We are a consumer garden brand and sell through dealers under our own name. We need a robotic lawn mower for private gardens, designed and built for us by a contract maker.

1. Volume: 60,000 a year.
2. It mows 1,500 m² within a day, with no wire laid round the lawn. It runs two hours on a charge and is ready again within 90 minutes.
3. Cut at least 200 mm wide. Cutting height is set from the phone, from 25 to 60 mm or more.
4. It climbs a 45% slope, and can stop there and stay put.
5. At most 800 mm long, 620 mm wide, 350 mm high and 22 kg. One person carries it by a handle that takes 200 N.
6. It survives a 250 N slap on its stop control and 100 N pressed down on its nose.
7. It lives outdoors in sun and rain, sealed to IP66.
8. It meets IEC 60335-2-107. It must notice a collision and being lifted. A 12 mm finger held level must not reach the blades from the front or rear.
9. It docks nose first on our existing station. The station's tongue is 56 mm wide and 12 mm high, centred 140 mm above the ground, with a contact on each side edge. It supplies 25.6 V and 6 A.
10. Owners change blades and battery themselves with hand tools.
11. A covered port on the left flank supplies 2.5 A to accessories that we will sell later. A closed pocket holds the owner's waterproof tracking tag, 30 mm across and 8 mm thick.

The maker is a general appliance contractor with its own moulding, metalworking and assembly. It has regular suppliers of castings, pressings, machined and sheet parts, rubber, foam, springs, motors, batteries, cable sets and electronics.

## Design

**What the slope asks of the wheels**

I start with the slope, because it sizes the drive. At the 22 kg limit, a 45% grade pulls back with 216 N × 0.41 = 89 N, and turf adds roughly 20 N. On two wheels of 127 mm radius that is 6.9 N m each. At 60 rpm a wheel covers 0.8 m/s.

Geared motors would do it with little copper: at 50:1 the motor gives only 0.14 N m. But they bring a gear train that must stay quiet and dry beside wet grass. A 254 mm wheel has room for a 140 mm outer-rotor motor that needs no gears, so I choose hub motors. At 1.6 N m/A and a 5 A limit each gives 8 N m peak, with 5.5 N m rated. The price is 1.75 kg of stator and rotor in each wheel.

The axle stands still and is hollow, so the motor's cable leaves through it. A 6202 and a 6001 bearing straddle the middle of the tyre. The axle is clamped under the chassis, and the tyre's middle lies 87.5 mm outboard of the clamp. With the whole weight on one wheel the axle carries 200 N × 87.5 mm = 17.5 N m, or about 58 MPa in the 15 mm tube. Stainless 303 yields at 190 MPa or more, so it takes that with room for shocks.

Two free casters carry the nose, so the mower steers by wheel speed alone and turns on the spot. Each caster's stem also slides 8 mm in its bearings. When the nose is lifted the caster drops and takes a magnet away from a Hall switch, which gives me the lift sensor. A lift by the handle starts at the rear, so a tilt sensor on the main board watches for that.

**Blades that rise and fall under a sealed box**

A rigid steel bar 237 mm long, 40 wide and 2 thick would weigh 0.15 kg and carry about 30 J at 2,800 rpm. I prefer six razor blades that swing on a disc. Each weighs 2.4 g, carries about 1 J, and folds back when it hits something. Their tips run at 118.5 mm radius, so the cut is 237 mm wide. The 0.3 N m motor gives 88 W at that speed.

Height is set from the phone, so the lift needs a motor of its own. An 8 mm screw with 2 mm lead holds its place without a brake. The gearmotor gives 0.08 N m, doubled by a 20:40 gear pair. At 25% efficiency the screw pushes with 2π × 0.16 / 0.002 × 0.25 = 126 N, against about 16 N of carrier and cutter plus the bellows. Two bushes guide the carrier on one rod. The second rod runs in a slot and only stops the carrier turning, so scatter in the rods' pitch can't jam it. Travel is 50 mm, for cuts from 20 to 70 mm.

The guard travels with the cutter. At its front and rear, teeth at 12 mm pitch leave gaps of 8.8 mm at the roots and 9.4 at the tips. The teeth reach 4 mm below the blades.

The main board, the computer and the lift's drive sit in one sealed tub with a lid. The battery has a bay of its own underneath, behind a gasket, and the key board has a sealed tray. The lid's silicone wedge needs about 1.2 N/mm over 1.6 m, which 17 screws share at about 115 N each. A rubber bellows closes the gap to the moving carrier. The body mouldings outside needn't seal at all.

**Knowing that it has hit something**

I could float the whole body on the chassis and sense its shift. Then the cameras would move with every bump, and so would every lead to the body. So only an orange U-shaped bumper floats. A slot in its nose runs on one pin, so it slides back 10 mm and swings 0.8° to either side. Each of its two springs has 1 mm wire, 10 mm outside diameter, eight working turns and 32 mm free length, so its rate is 70,000 / (8 × 9³ × 8) = 1.5 N/mm. Fitted at 26 mm, the pair pushes with 18 N at rest and 48 N at full stroke. A Hall switch at each side lets go after 3 mm. The cameras slow the mower to 0.2 m/s near obstacles, and I estimate that it stops in about 8 of the 10 mm.

The stop button rests on two springs and works two switches. After 3 mm it lands on two pillars, so a centred 250 N slap puts about 125 N on each and nothing more on the switches. The stop is latched in hardware and opens the relays of wheels and cutter.

**Finding the lawn and the dock**

A satellite antenna under the top cover, three cameras and a range sensor replace the wire. The charging slot is a funnel 128 × 30 mm at its mouth, which leaves the 56 mm tongue 36 mm of error to either side. It narrows to a throat of 62 × 20 mm, where the tongue spreads two sprung bronze contacts.

The battery is 18 cells, 21.6 V and 7.5 Ah, upright between the drive wheels.

**Making 60,000**

At a minute a shot, a plastic moulding needs about 1,000 machine hours a year, or 2,000 where a mower has two, so one tool per piece is enough. Rubber cures for minutes, so the tyres need several cavities. The outer shells are ASA, which stands sunlight. The tub is glass-filled PP. Rims, cutter carrier and blade disc are glass-filled nylon, because they carry load. Rotor drums, motor covers and axle clamps are die-cast aluminium, machined only at seats, joints and threads. Flat metal parts are blanked. Walls are mostly 3 mm and drafted, and edges where mould halves shut on each other mostly lean 3° or more. Bearings, motors, cameras, computer, battery, lead screw and connectors are bought.

**Leads, assembly and service**

The wheel cables and the antenna's lead pass through grommets. Every other outside lead plugs into one of ten sealed sockets in the lid, so the body lifts off without opening the tub. The cutter's cable has a free loop for the 50 mm of travel.

Casters and wheels go on the tub first, then main board, cutter lift, computer and battery. The lid closes the box. Tail and fenders follow, then the upper body is plugged in and screwed on from below. Bumper, guard and blades come last. The owner reaches the blade screws from below with a 3 mm hex key, and the battery behind six cross-head screws.

**Against the list**

The model doesn't have the wheel locks that this list calls for.

- Volume: met for the plastic mouldings, by the mould hours above. The number of cavities for the tyres and of assembly stations has to be worked out.
- Area: met. 0.237 m × 0.8 m/s is 680 m²/h before overlap and turns, so two charges of two hours sweep 2,720 m², and 55% of that is enough. Holding a course without a wire is to be tested, under trees first.
- Run time: to be tested. With cells of 2 Ah a new pack would give 130 Wh / 65 W = 2 h at the mean draw that I expect, and have no reserve for ageing or for thick grass. So the cells hold 2.5 Ah, which give 162 Wh / 65 W = 2.5 h. That covers a pack worn to 80%, or grass that takes a quarter more power, but not both.
- Recharge: to be tested. An empty pack takes 7.5 Ah / 6 A = 75 minutes plus the taper to fill, which will probably pass the 90. But two hours at 65 W need only 130 Wh, or 6 Ah, which take about an hour. So the mower sets off once it has these and doesn't wait for a full pack, though it then has no reserve for thick grass. A worn pack has to fill up, taper and all.
- Cut: met, 237 mm wide and 20 to 70 mm high.
- Slope: met for climbs in torque. At 19.6 kg each wheel needs 6.3 N m, above rated and below peak, so the winding's temperature limits a long climb. How long it stands this, or the 5 N m of a stop on the slope, has to be worked out from the motor's losses before release. Grip is to be tested.
- Staying put: missed with the power off. Under power the motors hold it, at about 5 N m a wheel. There is no parking brake, so a mower switched off on a slope can roll. No mower may be sold until each drive wheel has a lock that a spring drives home when the power goes, and that takes next to no power to stay open. Where it sits, what it catches on the wheel and how it stays dry have to be worked out. Whether it survives catching a wheel at 0.8 m/s is to be tested.
- Size and mass: met, about 705 × 549 × 306 mm and 19.6 kg. The handle's 200 N is the weight of 20.4 kg, so the two wheel locks may add 0.8 kg between them.
- Handle: to be tested. The lift puts about 150 N on each rear body screw. Inside corners of the shell, bumper, pod and top cover are still sharp, and must get radii like the tub's 1.5 mm before the moulds are cut.
- Slap and nose load: to be tested. 100 N on the nose puts about 68 N on each front hanger.
- IP66 and IEC 60335-2-107: to be tested, with blade stopping time first.
- Sun: met by the ASA shells, but not shown for the visor, light bar and display lens. They are polycarbonate, and a UV-stabilised grade or a coating has yet to be specified.
- Finger: met by the gaps as moulded, at most 9.4 mm straight across and under 11 mm on the slant between the outermost teeth. A finger pushed in hard could spread the teeth at their tips, so that is to be tested.
- Collision: met in part. Obstacles ahead that stand higher than 70 mm trip the bumper. Lower ones pass under it and strike a caster or the guard; ribs carry the caster's blow into the tub. The bumper doesn't feel a branch that hangs above it, or a knock on the tail in reverse. The drive wheels also stand about 12 mm wider than the bumper at each side, so a post can slip past it and catch a wheel. A jump in either wheel's current or a jolt at the computer's inertial sensor therefore counts as a collision too, forward and in reverse; the thresholds have to be found by test before release, or thick grass will stop the mower for nothing.
- Lifting: to be tested, above all by the handle, where it rests on the tilt sensor.
- Dock: met in size; contact force is to be tested.
- Owner service: met.
- Port and tag: met, with 3 A and a pocket 10 mm deep and 31 mm across inside its cover's ring.

design.py (build123d, millimetres) builds the pieces and their assembly, and ends with product, the parts list, where each made piece names the folder of its shop programs. Its other words: bodies: what moves as one, the first standing still; joins: how the copies of a body hold; joints: a tree, each at 0 in the pose drawn; after: joints that move first; holds_by: the pair that keeps a setting, or hand, or load; lifted: off the floor for this move; stops: copies that meet at the end of a range; couples: gears, screws, belts and cables; rolls: how it runs on the floor; springs: their two ends; cables: drawn only; order: each copy with the way it comes from, and how far; show: about six seconds of the product at work; along: threaded on before the wire is fixed; slings: cloth or cord fast to two bodies; bends: pressed aside as the other moves; yearly: how many are made in a year; spec: the ratings, loads, sizes and flows of such a product; turn: leaves its place by turning; drives: what moves each axis; tools: tool points with their payload; unit: two parts of one bought reducer or screw. Part 1 of 4:

FILE: design.py
"""Robotic lawn mower with two hub motors, two casters and a six-blade disc on an electric lift.

The origin lies on the floor under the drive axle; the nose points to -y and the mower's left to +x.
Body mouldings are drawn in their place. Wheel pieces have their axis along z, outward.
"""

import math
from functools import cache

from build123d import *


def spaced(radius, count, start=0):
    return [(radius * math.cos(a), radius * math.sin(a)) for a in (math.radians(start + 360 * k / count) for k in range(count))]


def rect(x0, x1, y0, y1):
    return [(x0, y0), (x1, y0), (x1, y1), (x0, y1)]


SIDES = (1, -1)
WALL = 3  # outer mouldings
FRAME = 3  # tub, lid and loaded mouldings
PRESS, FIT = 0.08, 0.02  # a seat lies this far under size in plastics and in metal
SEAM = 0.4  # gap between outer mouldings
LEAD_IN = 0.5  # chamfer at the mouth of a seat and the end of a rod
CORNER_R, ROOT_R = 1.5, 0.8  # inside corners of mouldings: between two walls, and at the root of a rib or boss
SHUT_OFF = 4  # degrees; the lean of an edge along which the halves of a mould shut on each other
PILOT, CLEAR, BOSS = 3.5, 4.6, 8.4  # for 4.2 thread-forming screws
SMALL_PILOT, SMALL_CLEAR, SMALL_BOSS = 2.4, 3.2, 6  # for 2.9 thread-forming screws

# Body skin, from the nose round the left side to the handle: the foot's x, y and the crease's height
FOOT_Z, NOSE_FOOT_Z, FLANK_X, FLANK_LEAN = 140, 120, 235, 4
FOOT = [(0, -559, 176), (58, -555, 177), (112, -538, 182), (160, -506, 191), (197, -472, 199), (224, -433, 207), (FLANK_X, -380, 216), (FLANK_X, -310, 229),
        (FLANK_X, -240, 242), (FLANK_X, -170, 255), (224, -92, 267), (196, -20, 277), (153, 45, 283), (104, 87, 285), (52, 106, 286), (0, 111, 286)]
# The shoulder's upper edge; where no height is given it lies just under the top cover
SHOULDER = [(0, -520, 191), (50, -516, 192), (94, -500, 199), (130, -475, 212), (155, -446, 232), (169, -410), (174, -365), (175, -305),
            (173, -240), (169, -170), (161, -98), (151, -33), (129, 27), (91, 64), (45, 80), (0, 85)]
COVER_TAIL = [(157, -100), (140, -55), (114, -23), (78, -8), (40, -1), (0, 1)]
FLANK = (6, 9)  # the flank is flat between these stations
CREASE_R, BUMPER_R = 12, 5  # blends along the body's crease and under the bumper's bevel
CROWN_Z, CROWN_Y, CROWN_ALONG, CROWN_ACROSS = 306, -30, 1780, 1400  # the top's highest point and its two radii
DECK = WALL + 0.2  # the shell's deck lies this far under the crown
LEADER, LEADER_WALL = [(152, -368), (152, -110), (60, -22)], 4  # the deck is thicker round its openings, and leads the melt forward
SHELL_GATE_Y, GATE_ROOM = -38, 0.7  # the shell's gate, and the room that is left over the vestige of a gate
ARCH = [(-140, FOOT_Z), (-134, 166), (-120, 194), (-101, 217), (-79, 232), (-55, 242), (-20, 250), (30, 254), (125, 256)]
NOSE_SEAM = [(-154, -590), (154, -590), (174, -432), (-174, -432)]
HANDLE_HOLE = [(0, 1), (62, -4), (132, -36), (97, 32), (52, 60), (0, 67)], [200, 120, 8, 90, 80, 150]
BAY_Y, BAY_X, BAY_DEPTH, BAY_SLOT_Z = (-253, -147), 194, 3, (149, 157)  # expansion bay
BAY_MIDDLE, BAY_PEGS_Y, BAY_PEGS_Z, BAY_SOCKET_Z, SOCKET_SUNK = -200, (-230, -170), 228, 195, 1.6
SLOT_HALF, SLOT_Z, THROAT_HALF, THROAT_Y = 64, (125, 155), 31, -532  # charging slot
WINDOW_HALF, WINDOW_Z, WINDOW_Y = 46, (197, 223), -518  # front window
BAR_HALF, BAR_HEIGHT = 154, 8  # light bar
VISOR_PINS, VISOR_PIN = [(s * 60, 208) for s in SIDES], 4  # x, z; they set the aim of the front camera
SIDE_WINDOW = [(-35, -12), (35, -18), (35, 18), (-35, 12)]
LEFT_WINDOW, RIGHT_WINDOW = (-332, 192), (-281, 212)  # y, z

# Controls and display
WELL_X, WELL_FLOOR, WELL_HALF, WELL_FRONT, WELL_REAR, WELL_RAMP = 16, 280, 50, -352, -118, 18
WELL_RIBS_X, WELL_RIBS_Y, WELL_RIB_Z = (-35, 16, 67), (-263, -305), 263
STOP_Y, STOP_SIZE, STOP_TOP, STOP_TRAVEL = -190, (68, 52), 295, 3
KEY_Y, KEY_PITCH, KEY_SIZE, KEY_TOP = -232, 23, (16, 12), 284
KEY_BOARD_Z, KEY_BOARD_Y, KEY_BOARD, SWITCH_HEIGHT = 259, -208, (76, 72), 5
KEY_SCREWS = [(s * 33, t * 30) for s in SIDES for t in SIDES]
STOP_POSTS, STOP_PLUNGERS, STOP_COIL, PILLAR, PILLAR_TOP = 24, 8, (0.6, 7), 9, 272
TRAY_Y, TRAY_SIZE, TRAY_FLOOR, TRAY_RIM, TRAY_CABLE_Z = -202, (80, 90), 252, 268, 256.5  # the key board's sealed box
TRAY_SIDE_SCREWS = [(s * 48, TRAY_Y + t * 24) for s in SIDES for t in SIDES]
TRAY_END_SCREWS = [(0, TRAY_Y + t * 53) for t in SIDES]  # they hold the keypad's rim squeezed across the tray's ends
TRAY_SCREWS, TRAY_EAR = TRAY_SIDE_SCREWS + TRAY_END_SCREWS, (5, 7)  # an ear reaches this far beyond its screw, and to each side
MAT_RIM, MAT_SQUEEZED, PIP_TOP = 2.5, 2, 271.5
POD_Y, POD_INNER, POD_PROUD = (-340, -169), -44, 4.5
POD_TOP, POD_BLENDS, POD_SLOPE, POD_TOP_Y = [(-246, 279), (-222, 297), (-80, 305), (-25, 300)], (8, 40), 0.125, -175
LENS = [(-217, -334), (-78, -334), (-49, -308), (-49, -194), (-76, -175), (-217, -175)]
LENS_T, RIM_WIDTH = 2.4, 4
POD_SEAM, POD_STEP, POD_R, POD_RECESS_Z = 8, 0.4, 2.5, 150  # a line round the pod under its rounded top, and the foot of the recess under its window
WEB_X, WEB_TOP, WEB_FOOT = -84, 2.5, 4.5  # the light guide's web: its inner end, and its faces under the pod's top
DISPLAY_AT, DISPLAY_SIZE = (-146, -254), 108

# Screws of the upper body: x, y and the height of their seat
COVER_SCREWS = [(135, -385, 249), (-135, -385, 249), (140, -250, 271), (-72, -140, 286), (130, -84, 284), (-130, -84, 284)]
NOSE_SCREWS = [(s * 80, -458, 238) for s in SIDES]
POD_SCREWS = [(-68, -215, 284), (-68, -293, 272), (-200, -183, 258), (-200, -326, 236)]
SHELL_POSTS = [(s * x, y, z) for s in SIDES for x, y, z in ((190, -78, 248), (186, -392, 220))]
NOSE_POSTS = [(s * 92, -520, 170) for s in SIDES]

# Bumper
BUMPER = [(0, -575), (60, -572), (117, -557), (170, -528), (214, -490), (248, -444), (262, -385), (262, -304), (262, -222), (262, -140)]
BUMPER_Z, BUMPER_BEVEL, BUMPER_FLANGE, BUMPER_NOTCH = 70, 8, 38, [(-450, 121), (-590, 191)]  # the notch: y, half its width at the floor
FLUTE_Y, FLUTE_PITCH, FLUTES, FLUTE_DEPTH = -184, 31, 6, 4
BUMPER_MOUNTS = [(s * 208, y) for s in SIDES for y in (-178, -322)]
BUMPER_HANGERS = [(s * 118, -498) for s in SIDES]  # they carry the bumper's nose
# It floats: a slot in its nose runs on one pin, so that it slides back and swings to either side
BUMPER_TRAVEL, BUMPER_SWING, BUMPER_PIN_Y, BUMPER_PIN, BUMPER_POST = 10, 0.8, -520, 10, 8
BUMPER_SPRINGS, SPRING_LENGTH, BUMPER_COIL = [(s * 72, -528) for s in SIDES], 26, (1, 10)  # their front ends

# Tail and fenders
TAIL_PLAN = [(-208, -5), (208, -5), (208, 112), (120, 127), (0, 131), (-120, 127), (-208, 112)], [3, 3, 16, 400, 800, 400, 16]
TAIL_Z, TAIL_DECK = 88, 222
TAIL_POCKET_X, TAIL_POCKET_Z, TAIL_POCKET_DEPTH = (130, 186), (128, 150, 184), 2.8  # a recess in each corner, shallow so that the core draws
PLATE_HALF, PLATE_SEAT_Z = 70, (140, 168, 196)  # the name plate's recess, in two steps
TAIL_POSTS = [(s * x, y, 204) for s in SIDES for x, y in ((188, 20), (70, 108))]
FENDER_X, FENDER_Y, FENDER_TOP = (212, 273), (-74, 110), 272
FENDER_FOOT, FENDER_SCREWS = 234, [(130, 84), (180, 82), (160, 20)]

# Drive wheels; heights are along the axle, from WHEEL_X outward
AXLE_Z, WHEEL_X, TYRE_R, TREAD_R, RIM_R, CAP_R = 127, 214, 127, 118, 111, 105
TYRE_FROM, TYRE_TO, LUGS, CAP_FACE = 8, 59, 18, 60.5
BEAD, BEAD_SQUEEZED = 2, 1.7  # the cap clamps the tyre's bead to the rim
CAP_PANEL = [(-1, 92), (33, 86), (50, 19), (15, 29)]
CAP_RECESS = [(-16, 118), (-5, 65), (-105, 73)]
SPOKES = 5

# Casters
CASTER_X, CASTER_Y, TRAIL, CASTER_R, CASTER_WIDTH = 119, -442, 35, 46, 48
ARM_T, ARM_BEND, ARM_TOP, ARM_SIDE = 3, 4.5, 103, -26
PIN_THREAD, PIN_COLLAR, PIN_JOURNAL, PIN_END = 13, 5, 34, 2.5
CASTER_BOSS, DROP, STEM_END = 27, 8, 4  # off the ground a caster falls by DROP, and takes its magnet from a Hall switch
# Two stays take a blow on each caster down to the tub's floor, and go on inside the wall: their x and foot, and their end and top inside
STAYS_X, STAY_FOOT, STAY_END, STAY_TOP = [s * CASTER_X + t * 8 for s in SIDES for t in SIDES], ARM_TOP + PIN_COLLAR, -398, 136
STEM_TOP = ARM_TOP + PIN_COLLAR + PIN_JOURNAL + DROP + STEM_END

# Hub motors
COVER_FACE, DRUM_BORE, DRUM_FLANGE, DRUM_END, MAGNET_SEAT = 10, 70, 86, 51.5, 37.5
MOTOR_BOLTS, RIM_BOLTS, CAP_SCREWS = spaced(80, 6), spaced(34, SPOKES, 88), spaced(98, SPOKES, 80)
INNER_BEARING, OUTER_BEARING, SEAL_AT, STATOR_AT, ORING_AT = 4, 39, -4.5, 25, 12.8
WAVE_ROOM = 1  # a wave washer behind the 6001 takes up the stack's scatter
DRUM_SEAT, COVER_SEAT = (28 - FIT) / 2, (35 - FIT) / 2  # radii for the 6001 and the 6202 bearing
AXLE_END, AXLE_BORE, AXLE_FLATS, STATOR_FLATS, CABLE_HOLE, CABLE_HOLE_D = -112, 8, 13, 15, 20, 6.5
CLAMP_X, CLAMP_LENGTH, CLAMP_WIDTH, CLAMP_T, AXLE_PLATE_T = 136, 48, 54, 5, 3
CLAMP_BOLTS, PLATE_HOLE = [(s * 16, t * 18) for s in SIDES for t in SIDES], 5.3
M4_INSERT, M5_INSERT = (5.6, 6), (6.4, 9.5)  # hole and length of the heat-set inserts, whose knurls are 0.7 larger

# Sealed chassis
TUB, TUB_RADIUS = rect(-165, 165, -415, 85), 35
TUB_GATE = (0, -280)  # a pad under the floor takes the sprue
FLOOR_Z, PLATE_Z, RIM_Z, LID_Z, HUMP_Z = 107, 144, 150, 196, 244
ROOF_Z = AXLE_Z + 7.5 + AXLE_PLATE_T  # the axle pockets' roof
LID_SCREWS = [(s * x, y) for s in SIDES for x, y in [(181, -330 + 95 * k) for k in range(5)] + [(150, -426), (55, -431), (115, 101)]] + [(0, 101)]
BATTERY_Y, BATTERY_SIZE, BATTERY_Z = -5, (64, 124, 72), 66
PAD_Y, PAD_SIZE, PAD_SQUEEZED = -10, (50, 60, 4), 3
PACK_PLUG_Y, PACK_PLUG = 48, [(-8, -4), (5, -4), (8, -1.5), (8, 1.5), (5, 4), (-8, 4)]  # the pack mates with it as the hatch is closed
PACK_PLUG_SCREWS = [(s * 12.5, PACK_PLUG_Y) for s in SIDES]
HATCH_SCREWS = [(s * 54, BATTERY_Y + k * 52) for s in SIDES for k in (-1, 0, 1)]
BOARD_Z, BOARD_Y, BOARD_SIZE, BOARD_CORNER = 160, -21, (264, 126), 3
BOARD_SCREWS = [(s * 122, t * 24) for s in SIDES for t in SIDES] + [(0, -68), (0, 28)]
BOARD_POSTS = [(s * 84, -72) for s in SIDES]  # two more screws, on posts that stand on the floor
PLUGS = {"battery": (-29, 34), "thermistor": (-13, 35), "left wheel": (72, 33), "right wheel": (-64, 33), "charge": (-113, -76), "computer": (-66, -76),
         "right switches": (-48, -76), "left switches": (-31, -76), "keys": (20, -76), "cutter": (64, -74), "expansion": (108, -74), "lift": (60, -18),
         "home": (80, -18)}  # sockets on the main board
KEY_PLUG = (12, 31)  # under the key board
COMPUTER_Y, COMPUTER_Z = -352, 121
COMPUTER_SCREWS = [(s * 55, COMPUTER_Y + t * 35) for s in SIDES for t in SIDES]
PORTS = {"lamp": (-36, -1), "front sensor": (-12, -1), "speaker": (12, -1), "left camera": (36, -1), "right camera": (-36, 1), "display": (-12, 1),
         "main board": (12, 1), "antenna": (36, 1)}  # sockets on the computer: x, and front or rear edge
TUB_GROMMETS = [(s * 88, 0, ROOF_Z + FRAME) for s in SIDES]
ANTENNA_GROMMET = (75, -75, HUMP_Z)
# Sealed sockets in the lid take every other lead from outside: x, y and the way that each angled plug points
LID_SOCKETS = {"front sensor": (20, -392, 0), "lamp": (-20, -392, 180), "left camera": (50, -328, 0), "right camera": (-50, -328, 180),
               "display": (-143, -150, -90), "keys": (143, -60, -90), "expansion": (143, -280, 90), "left switches": (143, -328, 0),
               "right switches": (-143, -328, 180), "charge": (-125, -392, -90)}
PLUG_Z, PLUG_ARM = 23, 26
CABLE_FORKS = [(104, -195, 130), (-140, -170, 130)]  # they grip the cutter's cable and the charging lead
VENT_AT, ANTENNA_Y, ANTENNA_EARS = (-100, 50), -62, 33
SOCKET_EARS, SOCKET_TOP, CONTACT_Y, CONTACT_SCREW = (56, -508), 150.4, -488, 16
TRACKER_AT, TRACKER_POCKET, TRACKER_EARS = (117, -95), (36, 10), 27  # takes the owner's tracking tag
TRACKER_SCREWS = [(TRACKER_AT[0] + s * TRACKER_EARS, TRACKER_AT[1]) for s in SIDES]
SPEAKER_AT, SPEAKER_HOLE, SPEAKER_EARS = (100, -378), 30, 22
SPEAKER_SCREWS = [(SPEAKER_AT[0] + s * SPEAKER_EARS, SPEAKER_AT[1]) for s in SIDES]
BUMP_SENSORS, MAGNET, PROBE, SENSOR_EAR = [(s * 222, -292) for s in SIDES], (6, 2), (6, 7), 16
BUMP_MAGNETS = [(x, y + 1.5) for x, y in BUMP_SENSORS]  # 3 further back, or a swing of 0.5 degrees, and a switch lets go
DROP_SENSOR_Z = STEM_TOP + 1 + PROBE[1]  # the switch lets go when the caster has fallen 4.6

# Cutter and lift, drawn at the greatest cutting height; heights are true, x and y count from the spindle
CUTTER_Y, CUT_Z, LIFT, CUT_R = -215, 70, 50, 118.5
BLADES, BLADE_PIVOT, BLADE_SIZE, BLADE_HOLE, BLADE_BEVEL = 6, 92, (35, 18, 0.6), 6.2, 15
DISC_Z, HUB_Z, CUP_Z, CARRIER_Z, BRIDGE_Z = 71.2, 80, 98, 186, 218
HUB_BOLTS, CUTTER_BOLTS, GUARD_SCREWS = spaced(16, 3, 60), spaced(20, 4, 45), spaced(34, 3, 30)
RODS, ROD_Z, BUSH_SEAT = [(s * 52, 56) for s in SIDES], (116, 228), 12
CHEEK_TOP, CHEEK_TURN = BRIDGE_Z - 3, 7.5  # a sloping cheek runs from each rod's boss onto the cup's wall, and takes a push on the guard
ROD_SLOT = (9.6, 8.2)  # two bushes guide on the first rod; the second only stops the carrier turning, in a slot that takes up the pitch's scatter
LEAD_Y, LEAD, GEAR_MODULE, PINION_TEETH, GEAR_TEETH, GEAR_Z, GEAR_WIDTH = 80, 2, 1, 20, 40, 227, 7
ROD_SEAT = 8.05  # in the lift frame
# The screw's lower 625 bearing is pressed onto it and slides into the tub; the upper one is pressed into the frame and floats on the journal
LEAD_SEAT, LEAD_FLOAT, LEAD_SHOULDER = 16.1, 0.4, BRIDGE_Z + 1
PINION_Y = LEAD_Y + GEAR_MODULE * (PINION_TEETH + GEAR_TEETH) / 2
LEGS, LEG_Z = [(s * x, y) for s in SIDES for x, y in ((84, 55), (45, 118))], 122
HOME_SENSOR, HOME_MAGNET_Z, CUFF_R, CUFF = (-25, 58), 213, 50, 6
MOTOR_SEAL_R, FACE_GROOVE = 24.75, 1.15  # depth of the face grooves for 1.5 O-rings


def slope(degrees):
    return math.tan(math.radians(degrees))


def centred(x, y, width, length):
    return rect(x - width / 2, x + width / 2, y - length / 2, y + length / 2)


def outline(points, radius=0, grow=0, z=0):
    """A polygon with rounded corners, grown outward."""
    p = [Vector(x, y, z) for x, y in points]
    hand = math.copysign(1, sum(a.cross(b).Z for a, b in zip(p, p[1:] + p[:1])))
    corners = []
    for before, at, after, r in zip(p[-1:] + p, p, p[1:] + p[:1], radius if isinstance(radius, list) else [radius] * len(p)):
        a, b = (at - before).normalized(), (after - at).normalized()
        na, nb = (Vector(v.Y, -v.X) * hand for v in (a, b))
        at, turn = at + (na + nb) * (grow / (1 + a.dot(b))), math.atan2(a.cross(b).Z, a.dot(b)) * hand
        r = r and max(r + math.copysign(1, turn) * grow, 0.4)
        leg = r * math.tan(abs(turn) / 2)
        corners.append((at - a * leg, at + (b - a).normalized() * r * (1 / math.cos(turn / 2) - 1), at + b * leg, r))
    edges = []
    for (start, middle, end, r), following in zip(corners, corners[1:] + corners[:1]):
        edges += ([Edge.make_three_point_arc(start, middle, end)] if r else []) + [Edge.make_line(end, following[0])]
    return Wire(edges)


def prism(points, radius, z0, z1, draft=0, grow=0, plane=Plane.XY):
    """The outline at z0, narrowing by the draft toward z1."""
    return Solid.make_loft([plane * outline(points, radius, g, z) for z, g in ((z0, grow), (z1, grow - abs(z1 - z0) * slope(draft)))], ruled=True)


def box(x0, x1, y0, y1, z0, z1):
    return Solid.make_box(abs(x1 - x0), abs(y1 - y0), abs(z1 - z0), Plane((min(x0, x1), min(y0, y1), min(z0, z1))))


def post(d, z0, z1, x=0, y=0, draft=0, plane=Plane.XY):
    """A round boss or hole, d across at z0, narrowing by the draft toward z1."""
    base = Plane(plane.from_local_coords((x, y, z0)), x_dir=plane.x_dir, z_dir=plane.z_dir * (1 if z1 > z0 else -1))
    return Solid.make_cone(d / 2, d / 2 - abs(z1 - z0) * slope(draft), abs(z1 - z0), base) if draft else Solid.make_cylinder(d / 2, abs(z1 - z0), base)


def pilot(z0, z1, x, y, plane=Plane.XY, d=PILOT):
    """The cored hole of a thread-forming screw that enters at z0."""
    return post(d, z0, z1, x, y, 0.6, plane)


def small_pilot(*place, plane=Plane.XY):
    return pilot(*place, plane, SMALL_PILOT)


def lead_in(d, mouth, toward, x=0, y=0):
    """The chamfer of a bore that is d across and runs from its mouth toward the other height."""
    return post(d + 2 * LEAD_IN, mouth, mouth + math.copysign(LEAD_IN, toward - mouth), x, y, 45)


def rib(a, b, thick, z0, z1, draft=0.6):
    """A straight rib from a to b, thick at z0."""
    a, b = Vector(a), Vector(b)
    n = Vector((b - a).Y, -(b - a).X).normalized() * (thick / 2)
    return prism([(p.X, p.Y) for p in (a + n, b + n, b - n, a - n)], 0, z0, z1, draft)


def turned(profile):
    """A section of (radius, height) revolved about z."""
    return Solid.revolve(Face(Wire.make_polygon([(r, 0, z) for r, z in profile])), 360, Axis.Z)


def dome(top, x, y, across, along, xs, ys, floor=50):
    """All that lies under a crowned face with its highest point at x, y, top and these two radii."""
    us = [(xs[0], (xs[0] - x) ** 2), (sum(xs) / 2, (xs[0] - x) * (xs[1] - x)), (xs[1], (xs[1] - x) ** 2)]
    vs = [(ys[0], (ys[0] - y) ** 2), (sum(ys) / 2, (ys[0] - y) * (ys[1] - y)), (ys[1], (ys[1] - y) ** 2)]
    face = Face.make_bezier_surface([[(u, v, top - uu / (2 * across) - vv / (2 * along)) for v, vv in vs] for u, uu in us])
    return Solid.extrude(face, (0, 0, floor - top - 150))


@cache
def crown(drop):
    return dome(CROWN_Z - drop, 0, CROWN_Y, CROWN_ACROSS, CROWN_ALONG, (-290, 290), (-610, 150))


def crown_height(x, y):
    return CROWN_Z - x ** 2 / (2 * CROWN_ACROSS) - (y - CROWN_Y) ** 2 / (2 * CROWN_ALONG)


def drawn_in(stations, insets, heights, flat=False):
    """Half a plan, each station moved inward and set to its height."""
    plan = [Vector(p[0], p[1]) for p in stations]
    around = [Vector(-plan[1].X, plan[1].Y), *plan, Vector(-plan[-2].X, plan[-2].Y)]
    ways = [Vector(0, 1) if flat and FLANK[0] <= k <= FLANK[1] else (b - a).normalized() for k, (a, b) in enumerate(zip(around, around[2:]))]
    return [p + Vector(-w.Y * d, w.X * d, z) for p, w, d, z in zip(plan, ways, insets, heights)]


def ring(half):
    """The closed curve through half a plan and its mirror image: nose, flank and tail."""
    edges, (a, b) = [], FLANK
    for s in SIDES:
        p = [Vector(s * v.X, v.Y, v.Z) for v in half]
        front, rear = p[a + 1] - p[a], p[b] - p[b - 1]
        runs = [(p[:a + 1], Vector(p[1].X, 0, 0), front * 0.8), (p[a:b + 1], front, rear)]
        runs += [(p[b:], rear * ((p[b + 1] - p[b]).length / rear.length), Vector(-p[-2].X, 0, 0))] if p[b + 1:] else []
        edges += [Edge.make_spline(run, [t0, t1], parameters=list(range(len(run))), scale=False) for run, t0, t1 in runs]
    return Wire(edges + ([Edge.make_line(p[-1], half[-1])] if half[-1].X > 1 else []))


def level(stations, inset, z, flat=False):
    return ring(drawn_in(stations, [inset] * len(stations), [z] * len(stations), flat))


def flank_x(z):
    return FLANK_X - (z - FOOT_Z) * slope(FLANK_LEAN)


def flank_plane(side, y, z, proud=0):
    """On the flank, its z outward and its x toward the tail."""
    return Plane((side * (flank_x(z) + proud), y, z), x_dir=(0, 1, 0), z_dir=(side, 0, slope(FLANK_LEAN)))


def blended(rings, radius):
    """A loft through the rings, rounded along the second one but for its straight end."""
    body = Solid.make_loft(rings, ruled=True)
    curves = [edge for edge in rings[1].edges() if edge.geom_type != GeomType.LINE]
    return body.fillet(radius, [body.edges().sort_by(lambda edge: (edge @ 0.5 - curve @ 0.5).length)[0] for curve in curves])


@cache
def skin(inset, riser=1.5):
    """The body under the top cover as one solid: upright flank, shoulder, riser and crowned deck."""
    crease = [z - 0.7 * inset for _, _, z in FOOT]
    shoulder = [(p[2] if p[2:] else crown_height(*p) - DECK - 2) - 0.7 * inset for p in SHOULDER]
    rings = [level(FOOT, inset + FLANK_X - flank_x(100), 100, True),
             ring(drawn_in(FOOT, [inset + FLANK_X - flank_x(z) for z in crease], crease, True)),
             ring(drawn_in(SHOULDER, [inset] * len(SHOULDER), shoulder)),
             ring(drawn_in(SHOULDER, [inset + (330 - z) * slope(riser) for z in shoulder], [330] * len(SHOULDER)))]
    return blended(rings, CREASE_R - inset).intersect(crown(DECK + inset))[0]


def cut(*tools):
    add(list(tools), mode=Mode.SUBTRACT)


def keep(tool):
    add(tool, mode=Mode.INTERSECT)


def corners(shape, inside=True):
    """A shape's sharp inside corners, or its outside ones."""
    sides = {}
    for face in shape.faces():
        for edge in face.edges():
            sides.setdefault(edge, []).append((face.normal_at(edge @ 0.5), edge % 0.5))
    turns = {edge: pair[0][0].cross(pair[1][0]).dot(pair[0][1]) for edge, pair in sides.items() if len(pair) == 2}
    return ShapeList(edge for edge, turn in turns.items() if (-turn if inside else turn) > 0.5)


def lying(edges, *heights):
    """Those of the edges that lie level at one of these heights."""
    return ShapeList(edge for edge in edges if any(all(abs((edge @ u).Z - z) < 0.01 for u in (0, 0.5, 1)) for z in heights))


def rooted(piece, features, radius=ROOT_R, tips=()):
    """Adds ribs or bosses to the piece in hand, with a fillet along their roots, which runs out at the height of their tips."""
    add(features)
    fresh = set(piece.edges(Select.LAST)) - set(lying(piece.edges(Select.LAST), *tips))
    fillet([edge for edge in corners(piece.part) if edge in fresh], radius)


FRONT = Plane((0, 0, 0), x_dir=(1, 0, 0), z_dir=(0, -1, 0))  # x across, y up, z forward


# ---- Outer body ----

def bay(grow):
    plan = [(BAY_X, BAY_Y[0] + 1), (280, BAY_Y[0] - 1), (280, BAY_Y[1] + 1), (BAY_X, BAY_Y[1] - 1)]
    return prism(plan, 3, 200, 100, 0.7, grow).fuse(prism(plan, 3, 200, 320, -0.7, grow))


def handle_hole(grow):
    points, radii = HANDLE_HOLE
    return prism(points + [(-x, y) for x, y in points[-2:0:-1]], radii + radii[-2:0:-1], 305, 240, 2, grow)


def cups(screws, inset):
    """Wells in the deck that take the bosses of the cover and the pod."""
    return [post(BOSS + 1.4 + 2 * inset, z - inset, 320, x, y, -1) for x, y, z in screws]


def nose_zone(grow):
    return prism(NOSE_SEAM, 0, 100, 320, 1, grow + 1)


def under_shell(lift=0):
    """All that lies under the shell's foot and the wheel arches."""
    arch = [Vector(-320, y - lift, z + lift) for y, z in ARCH]
    corners = [arch[-1], Vector(-320, 200, arch[-1].Z), Vector(-320, 200, 60), Vector(-320, -680, 60), Vector(-320, -680, arch[0].Z), arch[0]]
    return Solid.extrude(Face(Wire([Edge.make_spline(arch), *(Edge.make_line(a, b) for a, b in zip(corners, corners[1:]))])), (640, 0, 0))


@cache
def shell_form(inset):
    with BuildPart() as form:
        add(skin(inset))
        cut(bay(inset).cut(skin(inset + BAY_DEPTH)))
        cut(handle_hole(inset), *cups(COVER_SCREWS + POD_SCREWS, inset))
    return form.part


def window_plane(side):
    y, z = LEFT_WINDOW if side > 0 else RIGHT_WINDOW
    plane = flank_plane(side, y, z, 0 if side > 0 else POD_PROUD)
    return Plane(plane.location * Rot(0, 0, 4.5 if side > 0 else -2))


def side_window(side):
    return prism(SIDE_WINDOW, 2, -3.2, 3, -5, 1.7, window_plane(side))


def flank_openings(side):
    """Right: room for the camera behind the pod. Left: the camera's window in a shallow wedge, and the holes in the bay's floor."""
    if side < 0:
        return [prism(centred(*RIGHT_WINDOW, 94, 56), 5, -198, -245, -1, plane=Plane.YZ)]
    y, lean = LEFT_WINDOW[0], slope(FLANK_LEAN)
    wedge = prism([(0.2, y - 46), (-1.2, y + 43), (3, y + 44.5), (3, y - 46)], 0, -5, 81,
                  plane=Plane((FLANK_X, 0, FOOT_Z), x_dir=(1, 0, lean), z_dir=(-lean, 0, 1)))
    holes = [post(16.8, 222, 240, BAY_MIDDLE, BAY_SOCKET_Z, plane=Plane.YZ)] + [post(5.3, 220, 240, y, BAY_PEGS_Z, plane=Plane.YZ) for y in BAY_PEGS_Y]
    seats = [post(d, -BAY_DEPTH - deep, 0, draft=-5, plane=flank_plane(1, BAY_MIDDLE, z))
             for d, deep, z in ((21.4, SOCKET_SUNK, BAY_SOCKET_Z), (MAGNET[0] + 0.1, MAGNET[1], BAY_PEGS_Z))]
    return [wedge, side_window(1), *holes, *seats, box(226, 240, BAY_MIDDLE - 7, BAY_MIDDLE + 7, BAY_SLOT_Z[0] - 4, BAY_SLOT_Z[0] + 0.2)]


def make_body_shell():
    with BuildPart() as shell:
        add(shell_form(0))
        gussets = [rib((x, y - 13), (x, y + 13), 1.5, z + 3, 320, -0.55) for x, y, z in SHELL_POSTS]
        gussets += [rib((x - 24, y), (x + 24, y), 1.6, z + 2, 320, -0.55) for x, y, z in SHELL_POSTS if y > -100]  # they take the handle's pull
        leader = prism(LEADER + [(-x, y) for x, y in LEADER[::-1]], 15, 240, 320, -2).cut(crown(DECK + LEADER_WALL))
        cut(shell_form(WALL).cut(leader).cut(*(post(BOSS, z, 320, x, y, -0.6) for x, y, z in SHELL_POSTS)).cut(*gussets))
        cut(under_shell())
        cut(nose_zone(SEAM / 2))
        # openings in the deck for the controls and the display's cable
        cut(prism(rect(-52, 128, -362, -100), 10, 240, 320), prism(rect(-160, -88, -300, -205), 15, 240, 320))
        cut(*(post(CLEAR, z - 4, z + 1, x, y) for x, y, z in COVER_SCREWS + POD_SCREWS))
        cut(*(pilot(z, z + 32, x, y).intersect(skin(3.5))[0] for x, y, z in SHELL_POSTS))
        cut(*flank_openings(1), *flank_openings(-1))
    return shell.part


def notch(grow, floor):
    """The step in the bumper that the nose panel reaches down into, with a blend at each foot."""
    section = lambda half: [(s * (half + grow + (z - NOSE_FOOT_Z) * 0.4), z) for s, z in ((-1, floor), (1, floor), (1, 150), (-1, 150))]
    return Solid.make_loft([FRONT * outline(section(half), [8, 8, 0, 0], 0, -y) for y, half in BUMPER_NOTCH], ruled=True)


def under_nose(lift=0):
    return box(-260, 260, -640, -380, 60, FOOT_Z + lift).cut(notch(-1 - lift, NOSE_FOOT_Z + lift))


@cache
def nose_form(inset):
    return skin(inset).cut(*cups(NOSE_SCREWS, inset))


def nose_openings():
    return [prism(rect(-SLOT_HALF, SLOT_HALF, *SLOT_Z), 9, 545, 570, -1, plane=FRONT),
            prism(rect(-WINDOW_HALF - 4, WINDOW_HALF + 4, WINDOW_Z[0] - 3.5, WINDOW_Z[1] + 8), 2, 508, 530, -1, plane=FRONT),
            post(VISOR_PIN + 0.1, 507, 530, *VISOR_PINS[0], -1, FRONT),
            prism(centred(*VISOR_PINS[1], VISOR_PIN + 1.5, VISOR_PIN + 0.1), 2, 507, 530, -1, plane=FRONT)]


def make_nose_panel():
    with BuildPart() as nose:
        add(nose_form(0))
        keep(nose_zone(-SEAM / 2))
        cut(nose_form(WALL).cut(*(post(BOSS, z, 215, x, y, -0.6) for x, y, z in NOSE_POSTS)))
        cut(under_nose())
        for radius in (CORNER_R, ROOT_R):  # the riser's corners: under the deck, then behind the visor
            fillet(corners(nose.part).filter_by(lambda edge: edge.length > 100).sort_by(Axis.Z)[-2:], radius)
        cut(*nose_openings())
        cut(*(post(CLEAR, z - 4, z + 1, x, y) for x, y, z in NOSE_SCREWS), *(pilot(z, z + 24, x, y).intersect(skin(2.2))[0] for x, y, z in NOSE_POSTS))
    return nose.part


def visor_face(proud):
    """The riser's face round the nose, carried up and down."""
    shoulder = [p[2] if p[2:] else crown_height(*p) - DECK - 2 for p in SHOULDER]
    return Solid.make_loft([ring(drawn_in(SHOULDER, [(z - s) * slope(1.5) - proud for s in shoulder], [z] * len(SHOULDER))) for z in (170, 320)], ruled=True)


@cache
def visor_band():
    with BuildPart() as band:
        add(visor_face(3))
        keep(box(-200, 200, -560, NOSE_SEAM[2][1] - 2.5, 175, 300))
        cut(visor_face(0.2))
        keep(crown(DECK))
    return band.part


def make_visor():
    pane = rect(-WINDOW_HALF, WINDOW_HALF, *WINDOW_Z)
    with BuildPart() as visor:
        add(visor_band())
        cut(skin(-0.1))
        cut(box(-BAR_HALF - 0.1, BAR_HALF + 0.1, -560, -420, 200, 300).cut(crown(DECK + BAR_HEIGHT + 0.1)))
        add(prism(pane, 2, 530, -WINDOW_Y - 4, 1, 2.5, FRONT).intersect(visor_face(1.5))[0])  # the window's frame
        add([post(SMALL_BOSS, -WINDOW_Y - 3, -WINDOW_Y - 13, s * 41, sum(WINDOW_Z) / 2, 0.6, FRONT) for s in SIDES])
        add([post(VISOR_PIN + 0.2, 514.5, 508, x, z, 1, FRONT).fuse(post(VISOR_PIN - 0.1, 508, 506.5, x, z, 25, FRONT)) for x, z in VISOR_PINS])
        cut(prism(pane, 2, -WINDOW_Y - 1.6, 530, -3, 0, FRONT))
        cut(prism(centred(0, sum(WINDOW_Z) / 2, 70, 18), 3, 510, 520, plane=FRONT))
        cut(*(small_pilot(-WINDOW_Y - 13, -WINDOW_Y - 3.5, s * 41, sum(WINDOW_Z) / 2, plane=FRONT) for s in SIDES))
    return visor.part


def make_light_bar():
    with BuildPart() as bar:
        add(visor_band())
        keep(box(-BAR_HALF, BAR_HALF, -560, -420, 200, 300))
        cut(crown(DECK + BAR_HEIGHT))
        cut(skin(-0.1))
        cut(visor_face(1.25))  # room for the lamp strip
    return bar.part


def make_lamp_strip():
    with BuildPart() as strip:
        add(visor_face(1.22))
        keep(box(10 - BAR_HALF, BAR_HALF - 10, -560, -420, 200, 300))
        cut(visor_face(0.2))
        keep(crown(DECK + 1.5))
        cut(crown(DECK + BAR_HEIGHT - 1.5))
    return strip.part


def make_front_glass():
    with BuildPart() as glass:
        with BuildSketch():
            RectangleRounded(2 * WINDOW_HALF - 0.4, WINDOW_Z[1] - WINDOW_Z[0] - 0.4, 2)
        extrude(amount=1.5)
    return glass.part


def well(grow):
    """The recess for the controls: steep toward the display and the tail, and a shallow ramp on the left."""
    row = lambda up, out: outline(rect(WELL_X - WELL_HALF - out, WELL_X + WELL_HALF + up / slope(WELL_RAMP), WELL_FRONT - out, WELL_REAR + out), 8 + out,
                                  0.7 * grow, WELL_FLOOR - grow + up)
    return Solid.make_loft([row(up, up * slope(20)) for up in (0, 32)], ruled=True)


def pod_plan(z):
    outer, end = -flank_x(z) - POD_PROUD, (z - 290) * slope(1)
    front, rear = POD_Y[0] + end, POD_Y[1] - end
    return [(outer, front), (POD_INNER - 28, front), (POD_INNER - end, front + 26), (POD_INNER - end, rear - 20), (POD_INNER - 27, rear), (outer, rear)]


def pod_sides(grow):
    return Solid.make_loft([outline(pod_plan(z), [3.5, 9, 9, 9, 9, 3.5], grow, z) for z in (120, 320)], ruled=True)


@cache
def cover_form(inset):
    return crown(inset).cut(well(inset))


def tray_form(z0, z1, draft, grow, x=0):
    return prism(centred(x, TRAY_Y, *TRAY_SIZE), 5, z0, z1, draft, grow)


def make_top_cover():
    plan = [(p.X, p.Y) for p in drawn_in(SHOULDER, [-2.5] * FLANK[0] + [-1] * 4, [0] * 10)] + COVER_TAIL
    with BuildPart() as cover:
        add(Solid.make_loft([level(plan, -0.5, 220), level(plan, 1.5, 320)], ruled=True))
        keep(crown(0))
        fillet(cover.faces().sort_by(Axis.Z)[-1].edges(), 1.5)
        cut(well(0))
        bosses = [post(BOSS, z, 320, x, y, -0.6) for x, y, z in COVER_SCREWS + NOSE_SCREWS]
        bosses += [post(SMALL_BOSS, TRAY_RIM, 320, WELL_X + x, y, -0.6) for x, y in TRAY_SCREWS]
        # ribs stiffen the well's shallow end against a slap on the stop button
        runs = [((x, WELL_FRONT - 6), (x, WELL_RIBS_Y[0] + 2)) for x in WELL_RIBS_X] + [((WELL_RIBS_X[0], y), (120, y)) for y in WELL_RIBS_Y]
        cut(cover_form(WALL).cut(*bosses).cut(*(rib(a, b, 1.5, WELL_RIB_Z, CROWN_Z, -0.5) for a, b in runs)))
        # a rib clamps the keypad's rim to the tray; rain runs off through its four gaps
        low, high = TRAY_RIM + MAT_SQUEEZED, WELL_FLOOR - 1
        drains = [prism(centred(WELL_X, TRAY_Y, *size), 0, low, high, 1) for size in ((3, 120), (120, 3))]
        add(tray_form(low, high, -1, 2.3, WELL_X).cut(tray_form(low, high, 1, 0.7, WELL_X)).cut(*drains))
        cut(pod_sides(SEAM))
        under = crown_height(0, SHELL_GATE_Y) - WALL
        cut(post(18, under - 0.3, under + GATE_ROOM, 0, SHELL_GATE_Y, 70))  # a dimple over the shell's gate
        cut(prism(centred(WELL_X, STOP_Y, *STOP_SIZE), 11, 270, 290, 0, 0.4))
        cut(*(prism(centred(WELL_X + k * KEY_PITCH, KEY_Y, *KEY_SIZE), 3, 270, 290, 0, 0.3) for k in (-1, 0, 1)))
        cut(*(pilot(z, z + 11.2, x, y) for x, y, z in COVER_SCREWS + NOSE_SCREWS))
        cut(*(small_pilot(TRAY_RIM, WELL_FLOOR - WALL, WELL_X + x, y) for x, y in TRAY_SCREWS))
    return cover.part


def pod_top(drop):
    """All that lies under the pod's sloping top, with its bevel at each side."""
    section = [(x, z - drop + POD_SLOPE * (-130 - POD_TOP_Y)) for x, z in [(-300, 238), *POD_TOP[1:], (20, 290), (20, 90), (-300, 90)]]
    return Solid.extrude(Face(FRONT * outline(section, [0, *POD_BLENDS, 0, 0, 0, 0], 0, 130)), (0, -260, -260 * POD_SLOPE))


def pod_form(inset, top):
    return pod_sides(-inset).intersect(pod_top(top))[0]


def web_zone(grow, depth):
    """The light guide's web, and all above it, down to this depth under the pod's top."""
    return prism(LENS, 4, 260, 320, 0, grow).cut(box(WEB_X + grow, 0, -400, -100, 250, 330)).cut(pod_top(depth))


def pod_recess():
    (y, z), half = RIGHT_WINDOW, SIDE_WINDOW[1][0]
    return prism(rect(-half, half, 10, z - POD_RECESS_Z), 2, -0.7, 1, -20, plane=flank_plane(-1, y, z, POD_PROUD))


def make_display_pod():
    with BuildPart() as pod:
        add(pod_form(POD_STEP, 0))
        fillet([edge for edge in pod.edges() if all(pod_top(0).shells()[0].distance_to(edge @ u) < 0.01 for u in (0, 1))
                and pod_sides(-POD_STEP).shells()[0].distance_to(edge @ 0.5) < 0.01], POD_R)
        add(pod_form(0, POD_SEAM))
        cut(pod_form(WALL, 4.2).cut(web_zone(2.2, WEB_FOOT + 2.1)))
        cut(skin(-0.3), box(-300, 0, -400, -100, 100, FOOT_Z + 0.5))
        add([post(BOSS, z, 320, x, y, -0.6).intersect(pod_top(3))[0] for x, y, z in POD_SCREWS])
        cut(prism(LENS, 4, 260, 320, 0, 0.15).cut(pod_top(LENS_T + 0.1)), web_zone(0.15, WEB_FOOT + 0.1))
        cut(prism(centred(*DISPLAY_AT, DISPLAY_SIZE + 4, DISPLAY_SIZE + 4), 4, 265, 320))
        cut(side_window(-1), pod_recess())
        cut(*(pilot(z, z + 14, x, y).intersect(pod_top(4.6))[0] for x, y, z in POD_SCREWS[:2]))
        for x, y, z in POD_SCREWS[2:]:  # the long bosses are cored from under the lens
            cut(pilot(z, z + 14, x, y), post(4.2, z + 14, 320, x, y, -0.8))
    return pod.part


LENS_GATE_Y = LENS[-1][1] - RIM_WIDTH - 0.5  # the glue line is wider along the rear edge, which has the gate


def make_display_lens():
    with BuildPart() as lens:
        add(prism(LENS, 4, 260, 320, 0, -RIM_WIDTH - 0.1))
        cut(box(-300, 0, LENS_GATE_Y, -100, 260, 320))
        keep(pod_top(0))
        cut(pod_top(LENS_T))
    return lens.part


GUIDE_GATE = (*POD_SCREWS[3][:2], 272)  # the end of a peg under the web, which hangs free in a cored boss of the pod


def make_light_guide():
    """Its web runs under the lens to the LEDs in the display's four edges."""
    with BuildPart() as guide:
        add(prism(LENS, 4, 260, 320).cut(pod_top(LENS_T)))
        add(web_zone(0, WEB_FOOT))
        keep(pod_top(0))
        cut(prism(LENS, 4, 260, 320, 0, -RIM_WIDTH).cut(pod_top(WEB_TOP)))
        cut(prism(centred(*DISPLAY_AT, DISPLAY_SIZE + 1, DISPLAY_SIZE + 1), 0.5, 260, 320))
        add(post(3.4, GUIDE_GATE[2], GUIDE_GATE[2] + 4, *GUIDE_GATE[:2], -2))
    return guide.part


STOP_FLANGE = WELL_FLOOR - WALL - 2


def make_stop_button():
    plan = centred(0, 0, *STOP_SIZE)
    with BuildPart() as button:
        add(prism(plan, 11, STOP_FLANGE, STOP_TOP, 2))
        fillet(button.edges().group_by(Axis.Z)[-1], 3.5)
        add(prism(plan, 11, STOP_FLANGE, STOP_FLANGE + 2, 0, 2.5))
        cut(prism(plan, 11, STOP_FLANGE, STOP_TOP - 2.4, 2, -2.2))
        fillet(lying(corners(button.part), STOP_TOP - 2.4), 1.2)
        fillet(corners(button.part), 0.4)  # no more than the play in the cover's opening
        # two spring guides end the stroke on the tray's pillars; two plungers work the switches through the keypad's pips
        add([post(4, PILLAR_TOP + STOP_TRAVEL, STOP_TOP - 2, s * STOP_POSTS, 0, -0.6) for s in SIDES])
        add([post(4, PIP_TOP + 0.3, STOP_TOP - 2, s * STOP_PLUNGERS, 0, -0.6) for s in SIDES])
    return button.part


def tray_cable_hole():
    return post(6, -TRAY_Y - TRAY_SIZE[1] / 2 + 1, -TRAY_Y - TRAY_SIZE[1] / 2 - 5, KEY_PLUG[0], TRAY_CABLE_Z, plane=FRONT)

def make_key_tray():
    half, pillars, screws = TRAY_SIZE[0] / 2, [(s * STOP_POSTS, STOP_Y) for s in SIDES], [(x, KEY_BOARD_Y + y) for x, y in KEY_SCREWS]
    reach, side = TRAY_EAR
    with BuildPart() as tray:
        add(tray_form(TRAY_RIM, TRAY_FLOOR - FRAME, 1, FRAME))
        ears = [rect(math.copysign(half, x), x + math.copysign(reach, x), y - side, y + side) for x, y in TRAY_SIDE_SCREWS]
        ears += [rect(x - side, x + side, TRAY_Y + t * TRAY_SIZE[1] / 2, y + t * reach) for t, (x, y) in zip(SIDES, TRAY_END_SCREWS)]
        add([prism(points, 3, TRAY_RIM, TRAY_RIM - FRAME, 1) for points in ears])
        cut(tray_form(TRAY_RIM, TRAY_FLOOR, 1, 0))
        fillet(lying(corners(tray.part), TRAY_FLOOR), CORNER_R)
        add([post(PILLAR, PILLAR_TOP, TRAY_FLOOR, x, y, -0.6) for x, y in pillars] + [post(SMALL_BOSS, KEY_BOARD_Z, TRAY_FLOOR, x, y, -1) for x, y in screws])
        # two ribs back the board under its switches
        rooted(tray, [rib((-half - 1, y), (half + 1, y), 2, TRAY_FLOOR, KEY_BOARD_Z) for y in (KEY_Y, STOP_Y)], tips=[KEY_BOARD_Z])
        cut(*(post(4.8, TRAY_FLOOR - FRAME, PILLAR_TOP - FRAME, x, y, 1) for x, y in pillars), tray_cable_hole())
        cut(*(small_pilot(KEY_BOARD_Z, TRAY_FLOOR - 1.5, x, y) for x, y in screws),
            *(post(SMALL_CLEAR, TRAY_RIM, TRAY_RIM - FRAME, x, y) for x, y in TRAY_SCREWS))
    return tray.part


def make_keypad():
    """Three keys on a membrane that is the lid of the tray."""
    membrane, keys, stops = TRAY_RIM + 1, [(k * KEY_PITCH, KEY_Y) for k in (-1, 0, 1)], [(s * STOP_PLUNGERS, STOP_Y) for s in SIDES]
    with BuildPart() as pad:
        add(tray_form(TRAY_RIM, TRAY_RIM + MAT_RIM, 2, FRAME))
        cut(tray_form(TRAY_RIM + MAT_RIM, membrane, 10, 0))
        add([prism(centred(x, y, *KEY_SIZE), 3, membrane, KEY_TOP, 1) for x, y in keys])
        fillet(pad.edges().group_by(Axis.Z)[-1], 1)
        # pips over the switches, which take up the overtravel, and collars that grip the pillars
        add([post(5, TRAY_RIM, KEY_BOARD_Z + 1.6 + SWITCH_HEIGHT + 0.5, x, y, 2) for x, y in keys + stops]
            + [post(5, membrane, PIP_TOP, x, y, 2) for x, y in stops])
        add([post(PILLAR + 3.5, membrane, PILLAR_TOP - 1, s * STOP_POSTS, STOP_Y, 2) for s in SIDES])
        cut(*(post(PILLAR - 0.6, TRAY_RIM, PILLAR_TOP, s * STOP_POSTS, STOP_Y) for s in SIDES))
    return pad.part


def make_expansion_cover():
    with BuildPart() as cover:
        add(bay(-SEAM))
        keep(skin(0))
        cut(skin(BAY_DEPTH - 0.3), box(180, 290, -300, -100, 90, FOOT_Z))
        cut(prism(rect(BAY_Y[0] + 5, BAY_Y[1] - 5, *BAY_SLOT_Z), 1, 228, 245, -1.5, plane=Plane.YZ))
        # the strip under the slot is the spring of a hook, which a finger presses down to let go; pegs and a magnet hold the top
        hook = [(-1.5, -0.15), (-6.1, 0), (-6.1, 0.8), (-6.6, 0.8), (-10, -0.5), (-10, -2), (-1.5, -2.3)]
        add(prism([(flank_x(BAY_SLOT_Z[0]) + x, BAY_SLOT_Z[0] + z) for x, z in hook], 0, -BAY_MIDDLE - 6, -BAY_MIDDLE + 6, plane=FRONT))
        add([post(5, flank_x(BAY_PEGS_Z) - 1.5, flank_x(BAY_PEGS_Z) - 8, y, BAY_PEGS_Z, 1, Plane.YZ) for y in BAY_PEGS_Y])
        cut(post(MAGNET[0] + 0.1, MAGNET[1] - BAY_DEPTH, -BAY_DEPTH, draft=-5, plane=flank_plane(1, BAY_MIDDLE, BAY_PEGS_Z)))
    return cover.part


BEZEL_BACK, CAMERA_X, CAMERA_EARS = -19, 6, 17


def make_camera_bezel():
    with BuildPart() as bezel:
        add(prism(SIDE_WINDOW, 2, -WALL - 0.05, -1.1, 0, 1.55))
        add(prism(SIDE_WINDOW, 2, -WALL - 0.05, -5, 0, 5))  # bonding flange
        add(prism(SIDE_WINDOW, 2, -5, -9, 3, 1.7))
        add([post(SMALL_BOSS, -8.5, BEZEL_BACK, CAMERA_X + s * CAMERA_EARS, 0, 0.6) for s in SIDES])
        cut(prism(SIDE_WINDOW, 2, -1.1, -7, 3), post(15, -10, -6, CAMERA_X))
        cut(*(small_pilot(BEZEL_BACK, -9, CAMERA_X + s * CAMERA_EARS, 0) for s in SIDES))
    return bezel.part


def make_side_glass():
    with BuildPart() as glass:
        add(prism(SIDE_WINDOW, 2, -6.95, -5.45, 0, -0.5))
    return glass.part


# ---- Bumper ----

BUMPER_TOP, BUMPER_NOSE_TOP = FOOT_Z - 1, NOSE_FOOT_Z - 1
SLIDE_FOOT, HANGER_FOOT = BUMPER_TOP - WALL - 0.3, BUMPER_NOSE_TOP - WALL - 0.3  # where the washers bear on the tub's posts


@cache
def bumper_form(inset):
    edge, nose_edge, lean = BUMPER_TOP - BUMPER_BEVEL, BUMPER_NOSE_TOP - BUMPER_BEVEL, 3
    with BuildPart() as form:
        add(blended([level(BUMPER, d + inset, z, True) for d, z in ((-0.5, BUMPER_Z - 10), (lean, edge - 0.7 * inset), (20, BUMPER_TOP - inset))],
                    BUMPER_R - inset))
        nose = Solid.make_loft([level(BUMPER, d + inset, z, True) for d, z in ((-9, 50), (-4, nose_edge - 4 - 0.7 * inset), (15, BUMPER_NOSE_TOP - inset))],
                               ruled=True)
        cut(notch(1.2 * inset, 100 - inset).cut(nose))
        cut(prism(rect(-300, 300, BUMPER[-1][1] - 1.5 - inset, -100), 0, 150, 50, 1.2))
        for k in range(FLUTES):
            x, y = -BUMPER[-1][0], FLUTE_Y - k * FLUTE_PITCH
            flute = [(x - 6, y - 15), (x + FLUTE_DEPTH + 4, y - 2), (x + FLUTE_DEPTH + 4, y + 2), (x - 6, y + 15)]
            cut(prism(flute, 0, 145, 55, 2.5, inset * 0.9))
    return form.part


def swung(reach):
    """How far the bumper's swing takes a point at this reach from its pin."""
    return abs(reach) * slope(BUMPER_SWING)


SPRING_Z = BUMPER_NOSE_TOP - BUMPER_COIL[1] / 2 - 0.9
BED_FLOOR, FIN, FIN_SLOT = SPRING_Z - BUMPER_COIL[1] / 2 - 0.1, 3, 5.2
FIN_TIP = BED_FLOOR - 4
WINDOW_PLAY, APRON_END = swung(BUMPER_MOUNTS[0][1] - BUMPER_PIN_Y) + 0.1, CASTER_Y - CASTER_BOSS / 2 - 0.2 - BUMPER_TRAVEL


def bumper_opening():
    """What is open inside the flange, and the tabs that reach into it. The two aprons end the stroke on the casters' bosses."""
    tabs = [prism(rect(x - 16 * s, x + 60 * s, y - 30, y + (44 if y < BUMP_SENSORS[0][1] else 24)), 6, 100, 150)
            for x, y in BUMPER_MOUNTS for s in [math.copysign(1, x)]]
    tabs += [prism([(s * x, y) for x, y in ((58, -560), (58, -492), (100, APRON_END), (125, APRON_END), (160, -536), (160, -560))], 4, 100, 150) for s in SIDES]
    tabs += [prism(rect(-18, 18, -560, BUMPER_PIN_Y + 16), 8, 100, 150)]
    inside = Solid.make_loft([level(BUMPER[:-1] + [(BUMPER[-1][0], -100)], BUMPER_FLANGE, z, True) for z in (50, 160)], ruled=True)
    return inside, tabs


def troughs(inset):
    """Beds that hold the return springs 1 longer than their fitted length, until the tub's fins take over."""
    half = BUMPER_COIL[1] / 2 + 0.4
    return [prism(rect(x - half, x + half, y, y + SPRING_LENGTH + 1), 0, BED_FLOOR - inset, 150, -0.6, inset) for x, y in BUMPER_SPRINGS]


def fin_slots():
    return [prism(rect(x - FIN_SLOT / 2, x + FIN_SLOT / 2, y + SPRING_LENGTH - BUMPER_TRAVEL - 1.5, y + SPRING_LENGTH + 15), 0, FIN_TIP, 125, -SHUT_OFF)
            for x, y in BUMPER_SPRINGS]


def between_ends(grow=0):
    """The gap between the two end walls, whose inner edges lean."""
    half, y = BUMPER[-1][0] - BUMPER_FLANGE + 0.5, BUMPER[-1][1]
    return prism(rect(-half, half, y - 8, y + 40), 0, BUMPER_TOP - WALL + grow, BUMPER_Z - 1, -SHUT_OFF, grow)


def make_bumper():
    (inside, tabs), post_r, pin_r = bumper_opening(), BUMPER_POST / 2, BUMPER_PIN / 2 + 0.15
    with BuildPart() as bumper:
        add(bumper_form(0))
        cut(bumper_form(WALL).cut(*troughs(2.4), *(post(10, BUMPER_TOP - 4, 145, x, y, -2) for x, y in BUMP_MAGNETS)))
        cut(box(-300, 300, -600, -100, 40, BUMPER_Z))
        cut(inside.cut(*tabs), between_ends())
        cut(*troughs(0), *fin_slots())
        # the rear windows end the swing; the springs hold the hangers' slots against their posts
        cut(*(prism(rect(x - post_r - WINDOW_PLAY, x + post_r + WINDOW_PLAY, y - BUMPER_TRAVEL - post_r - 3.5, y + post_r + 2), 3, 130, 145)
              for x, y in BUMPER_MOUNTS))
        cut(*(prism(rect(x - post_r - 1, x + post_r + 1, y - BUMPER_TRAVEL - post_r - 2.5, y + post_r + 0.05), 3, 110, 125) for x, y in BUMPER_HANGERS))
        cut(prism(rect(-pin_r, pin_r, BUMPER_PIN_Y - BUMPER_TRAVEL - pin_r - 1, BUMPER_PIN_Y + pin_r + 1), 5, 110, 125))
        cut(*(post(MAGNET[0] + 0.1, BUMPER_TOP - MAGNET[1], 145, x, y) for x, y in BUMP_MAGNETS))  # magnet seats
    return bumper.part


# ---- Tail and fenders ----

def tail_form(inset):
    points, radii = TAIL_PLAN
    plan = [(x, y - 15 if y < 0 else y) for x, y in points]
    levels = ((TAIL_Z - 10, 0), (TAIL_DECK - 5 - 0.4 * inset, 2.5), (TAIL_DECK - inset, 7.5 - 0.6 * inset))
    return Solid.make_loft([outline(plan, [12 if r < 5 else r for r in radii], -d - inset, z) for z, d in levels], ruled=True)


def under_tail(lift=0):
    front = [(TAIL_PLAN[0][0][1] + (TAIL_DECK - z) * slope(SHUT_OFF), z) for z in (205, 250)]
    return prism([(-70, 50), (190, 50), (190, TAIL_Z), (76, TAIL_Z), (56, 178), *front, (-70, 250)], 0, -270, 270, 0, lift, Plane.YZ)


def tail_pockets():
    (x0, x1), (low, knee, top) = TAIL_POCKET_X, TAIL_POCKET_Z
    plans = [[(s * x0, knee), (s * x1, low), (s * x1, top), (s * x0, top)] for s in SIDES]
    return [prism(plan, 3, -105, -140, -1, plane=FRONT).cut(tail_form(TAIL_POCKET_DEPTH)) for plan in plans]


def pocket_backs():
    """The wall is thicker behind each corner recess, and on up to the deck."""
    x0, x1 = TAIL_POCKET_X
    return [prism(rect(s * (x0 - 4), s * (x1 + 4), 102, 135), 0, 230, TAIL_POCKET_Z[0] - 4, 1).cut(tail_form(TAIL_POCKET_DEPTH + 2)) for s in SIDES]


def make_tail():
    low, knee, top = PLATE_SEAT_Z
    with BuildPart() as tail:
        add(tail_form(0))
        cut(tail_form(WALL).cut(*(post(BOSS, z, 230, x, y, -0.6) for x, y, z in TAIL_POSTS)).cut(*pocket_backs()))
        cut(under_tail())
        cut(*(pilot(z, TAIL_DECK - WALL, x, y) for x, y, z in TAIL_POSTS))
        cut(*(post(CLEAR, 215, 230, s * x, y) for s in SIDES for x, y in FENDER_SCREWS))
        cut(*(prism(rect(-PLATE_HALF, PLATE_HALF, z, top), 6, -100, -140, plane=FRONT).cut(tail_form(deep)) for z, deep in ((low, 0.7), (knee, 1.4))))
        cut(*tail_pockets())
        cut(*(prism([(x - 3.5, 80), (x + 3.5, 80), (x + 2.5, TAIL_Z + 18), (x - 2.5, TAIL_Z + 18)], 0, -116, -140, plane=FRONT) for x in range(-100, 101, 25)))
    return tail.part


def under_fender(lift=0):
    return dome(260 + lift, 240, 17, 5000, 1250, (190, 340), (-140, 180), 180)


def fender_form(inset):
    """Left fender: an arch over the tyre, a leg beside it and a foot on the tail's deck. The hollow's corners are rounded by half the wall."""
    top = dome(FENDER_TOP - inset, 222, 25, 200, 750, (170, 300), (-100, 140))
    arch = prism(rect(*FENDER_X, *FENDER_Y), 7, TAIL_DECK - 5, 280, 8, 5.6 - inset).intersect(top)[0]
    leg = prism(rect(197, 222, 2, 104), 4, TAIL_DECK - 5, 280, 2, -inset).cut(prism([(190, 236), (214, 276), (214, 290), (190, 290)], 0, 10, -120, 0, inset, FRONT))
    foot = prism([(112, 2), (206, 2), (206, 104), (112, 119)], 6, TAIL_DECK - 5, FENDER_FOOT - inset, 15, 2 - inset)
    with BuildPart() as form:
        if inset:
            arch, foot = (part.fillet(inset / 2, part.faces().sort_by(Axis.Z)[-1].edges()) for part in (arch, foot))
        add(arch if inset else arch.cut(under_fender()))
        add([leg.intersect(top)[0], foot])
        if not inset:
            fillet(lying(corners(form.part), FENDER_FOOT), 1.2)
    return form.part


def make_left_fender():
    with BuildPart() as fender:
        add(fender_form(0))
        cut(fender_form(2.4).cut(*(post(BOSS, TAIL_DECK, FENDER_FOOT, x, y, -0.6) for x, y in FENDER_SCREWS)))
        add(rib((199, 3), (199, 103.5), 2, FENDER_FOOT - 1, TAIL_DECK))  # the leg's wall goes on down to the deck
        cut(box(100, 300, -100, 130, 200, TAIL_DECK))
        roots = corners(fender.part).filter_by(lambda edge: edge.length > 25)
        fillet([*lying(roots, FENDER_FOOT - 2.4), roots.sort_by(Axis.Z)[-1]], 1.2)
        cut(*(pilot(TAIL_DECK, FENDER_FOOT - 1.3, x, y) for x, y in FENDER_SCREWS))
    return fender.part


def make_right_fender():
    with BuildPart() as fender:
        add(make_left_fender())
        mirror(about=Plane.YZ, mode=Mode.REPLACE)
    return fender.part


# ---- Sealed chassis ----

def battery_bay(grow, z0, z1, draft):
    return prism(centred(0, BATTERY_Y, BATTERY_SIZE[0] + 10, BATTERY_SIZE[1] + 10), 6, z0, z1, draft, grow)
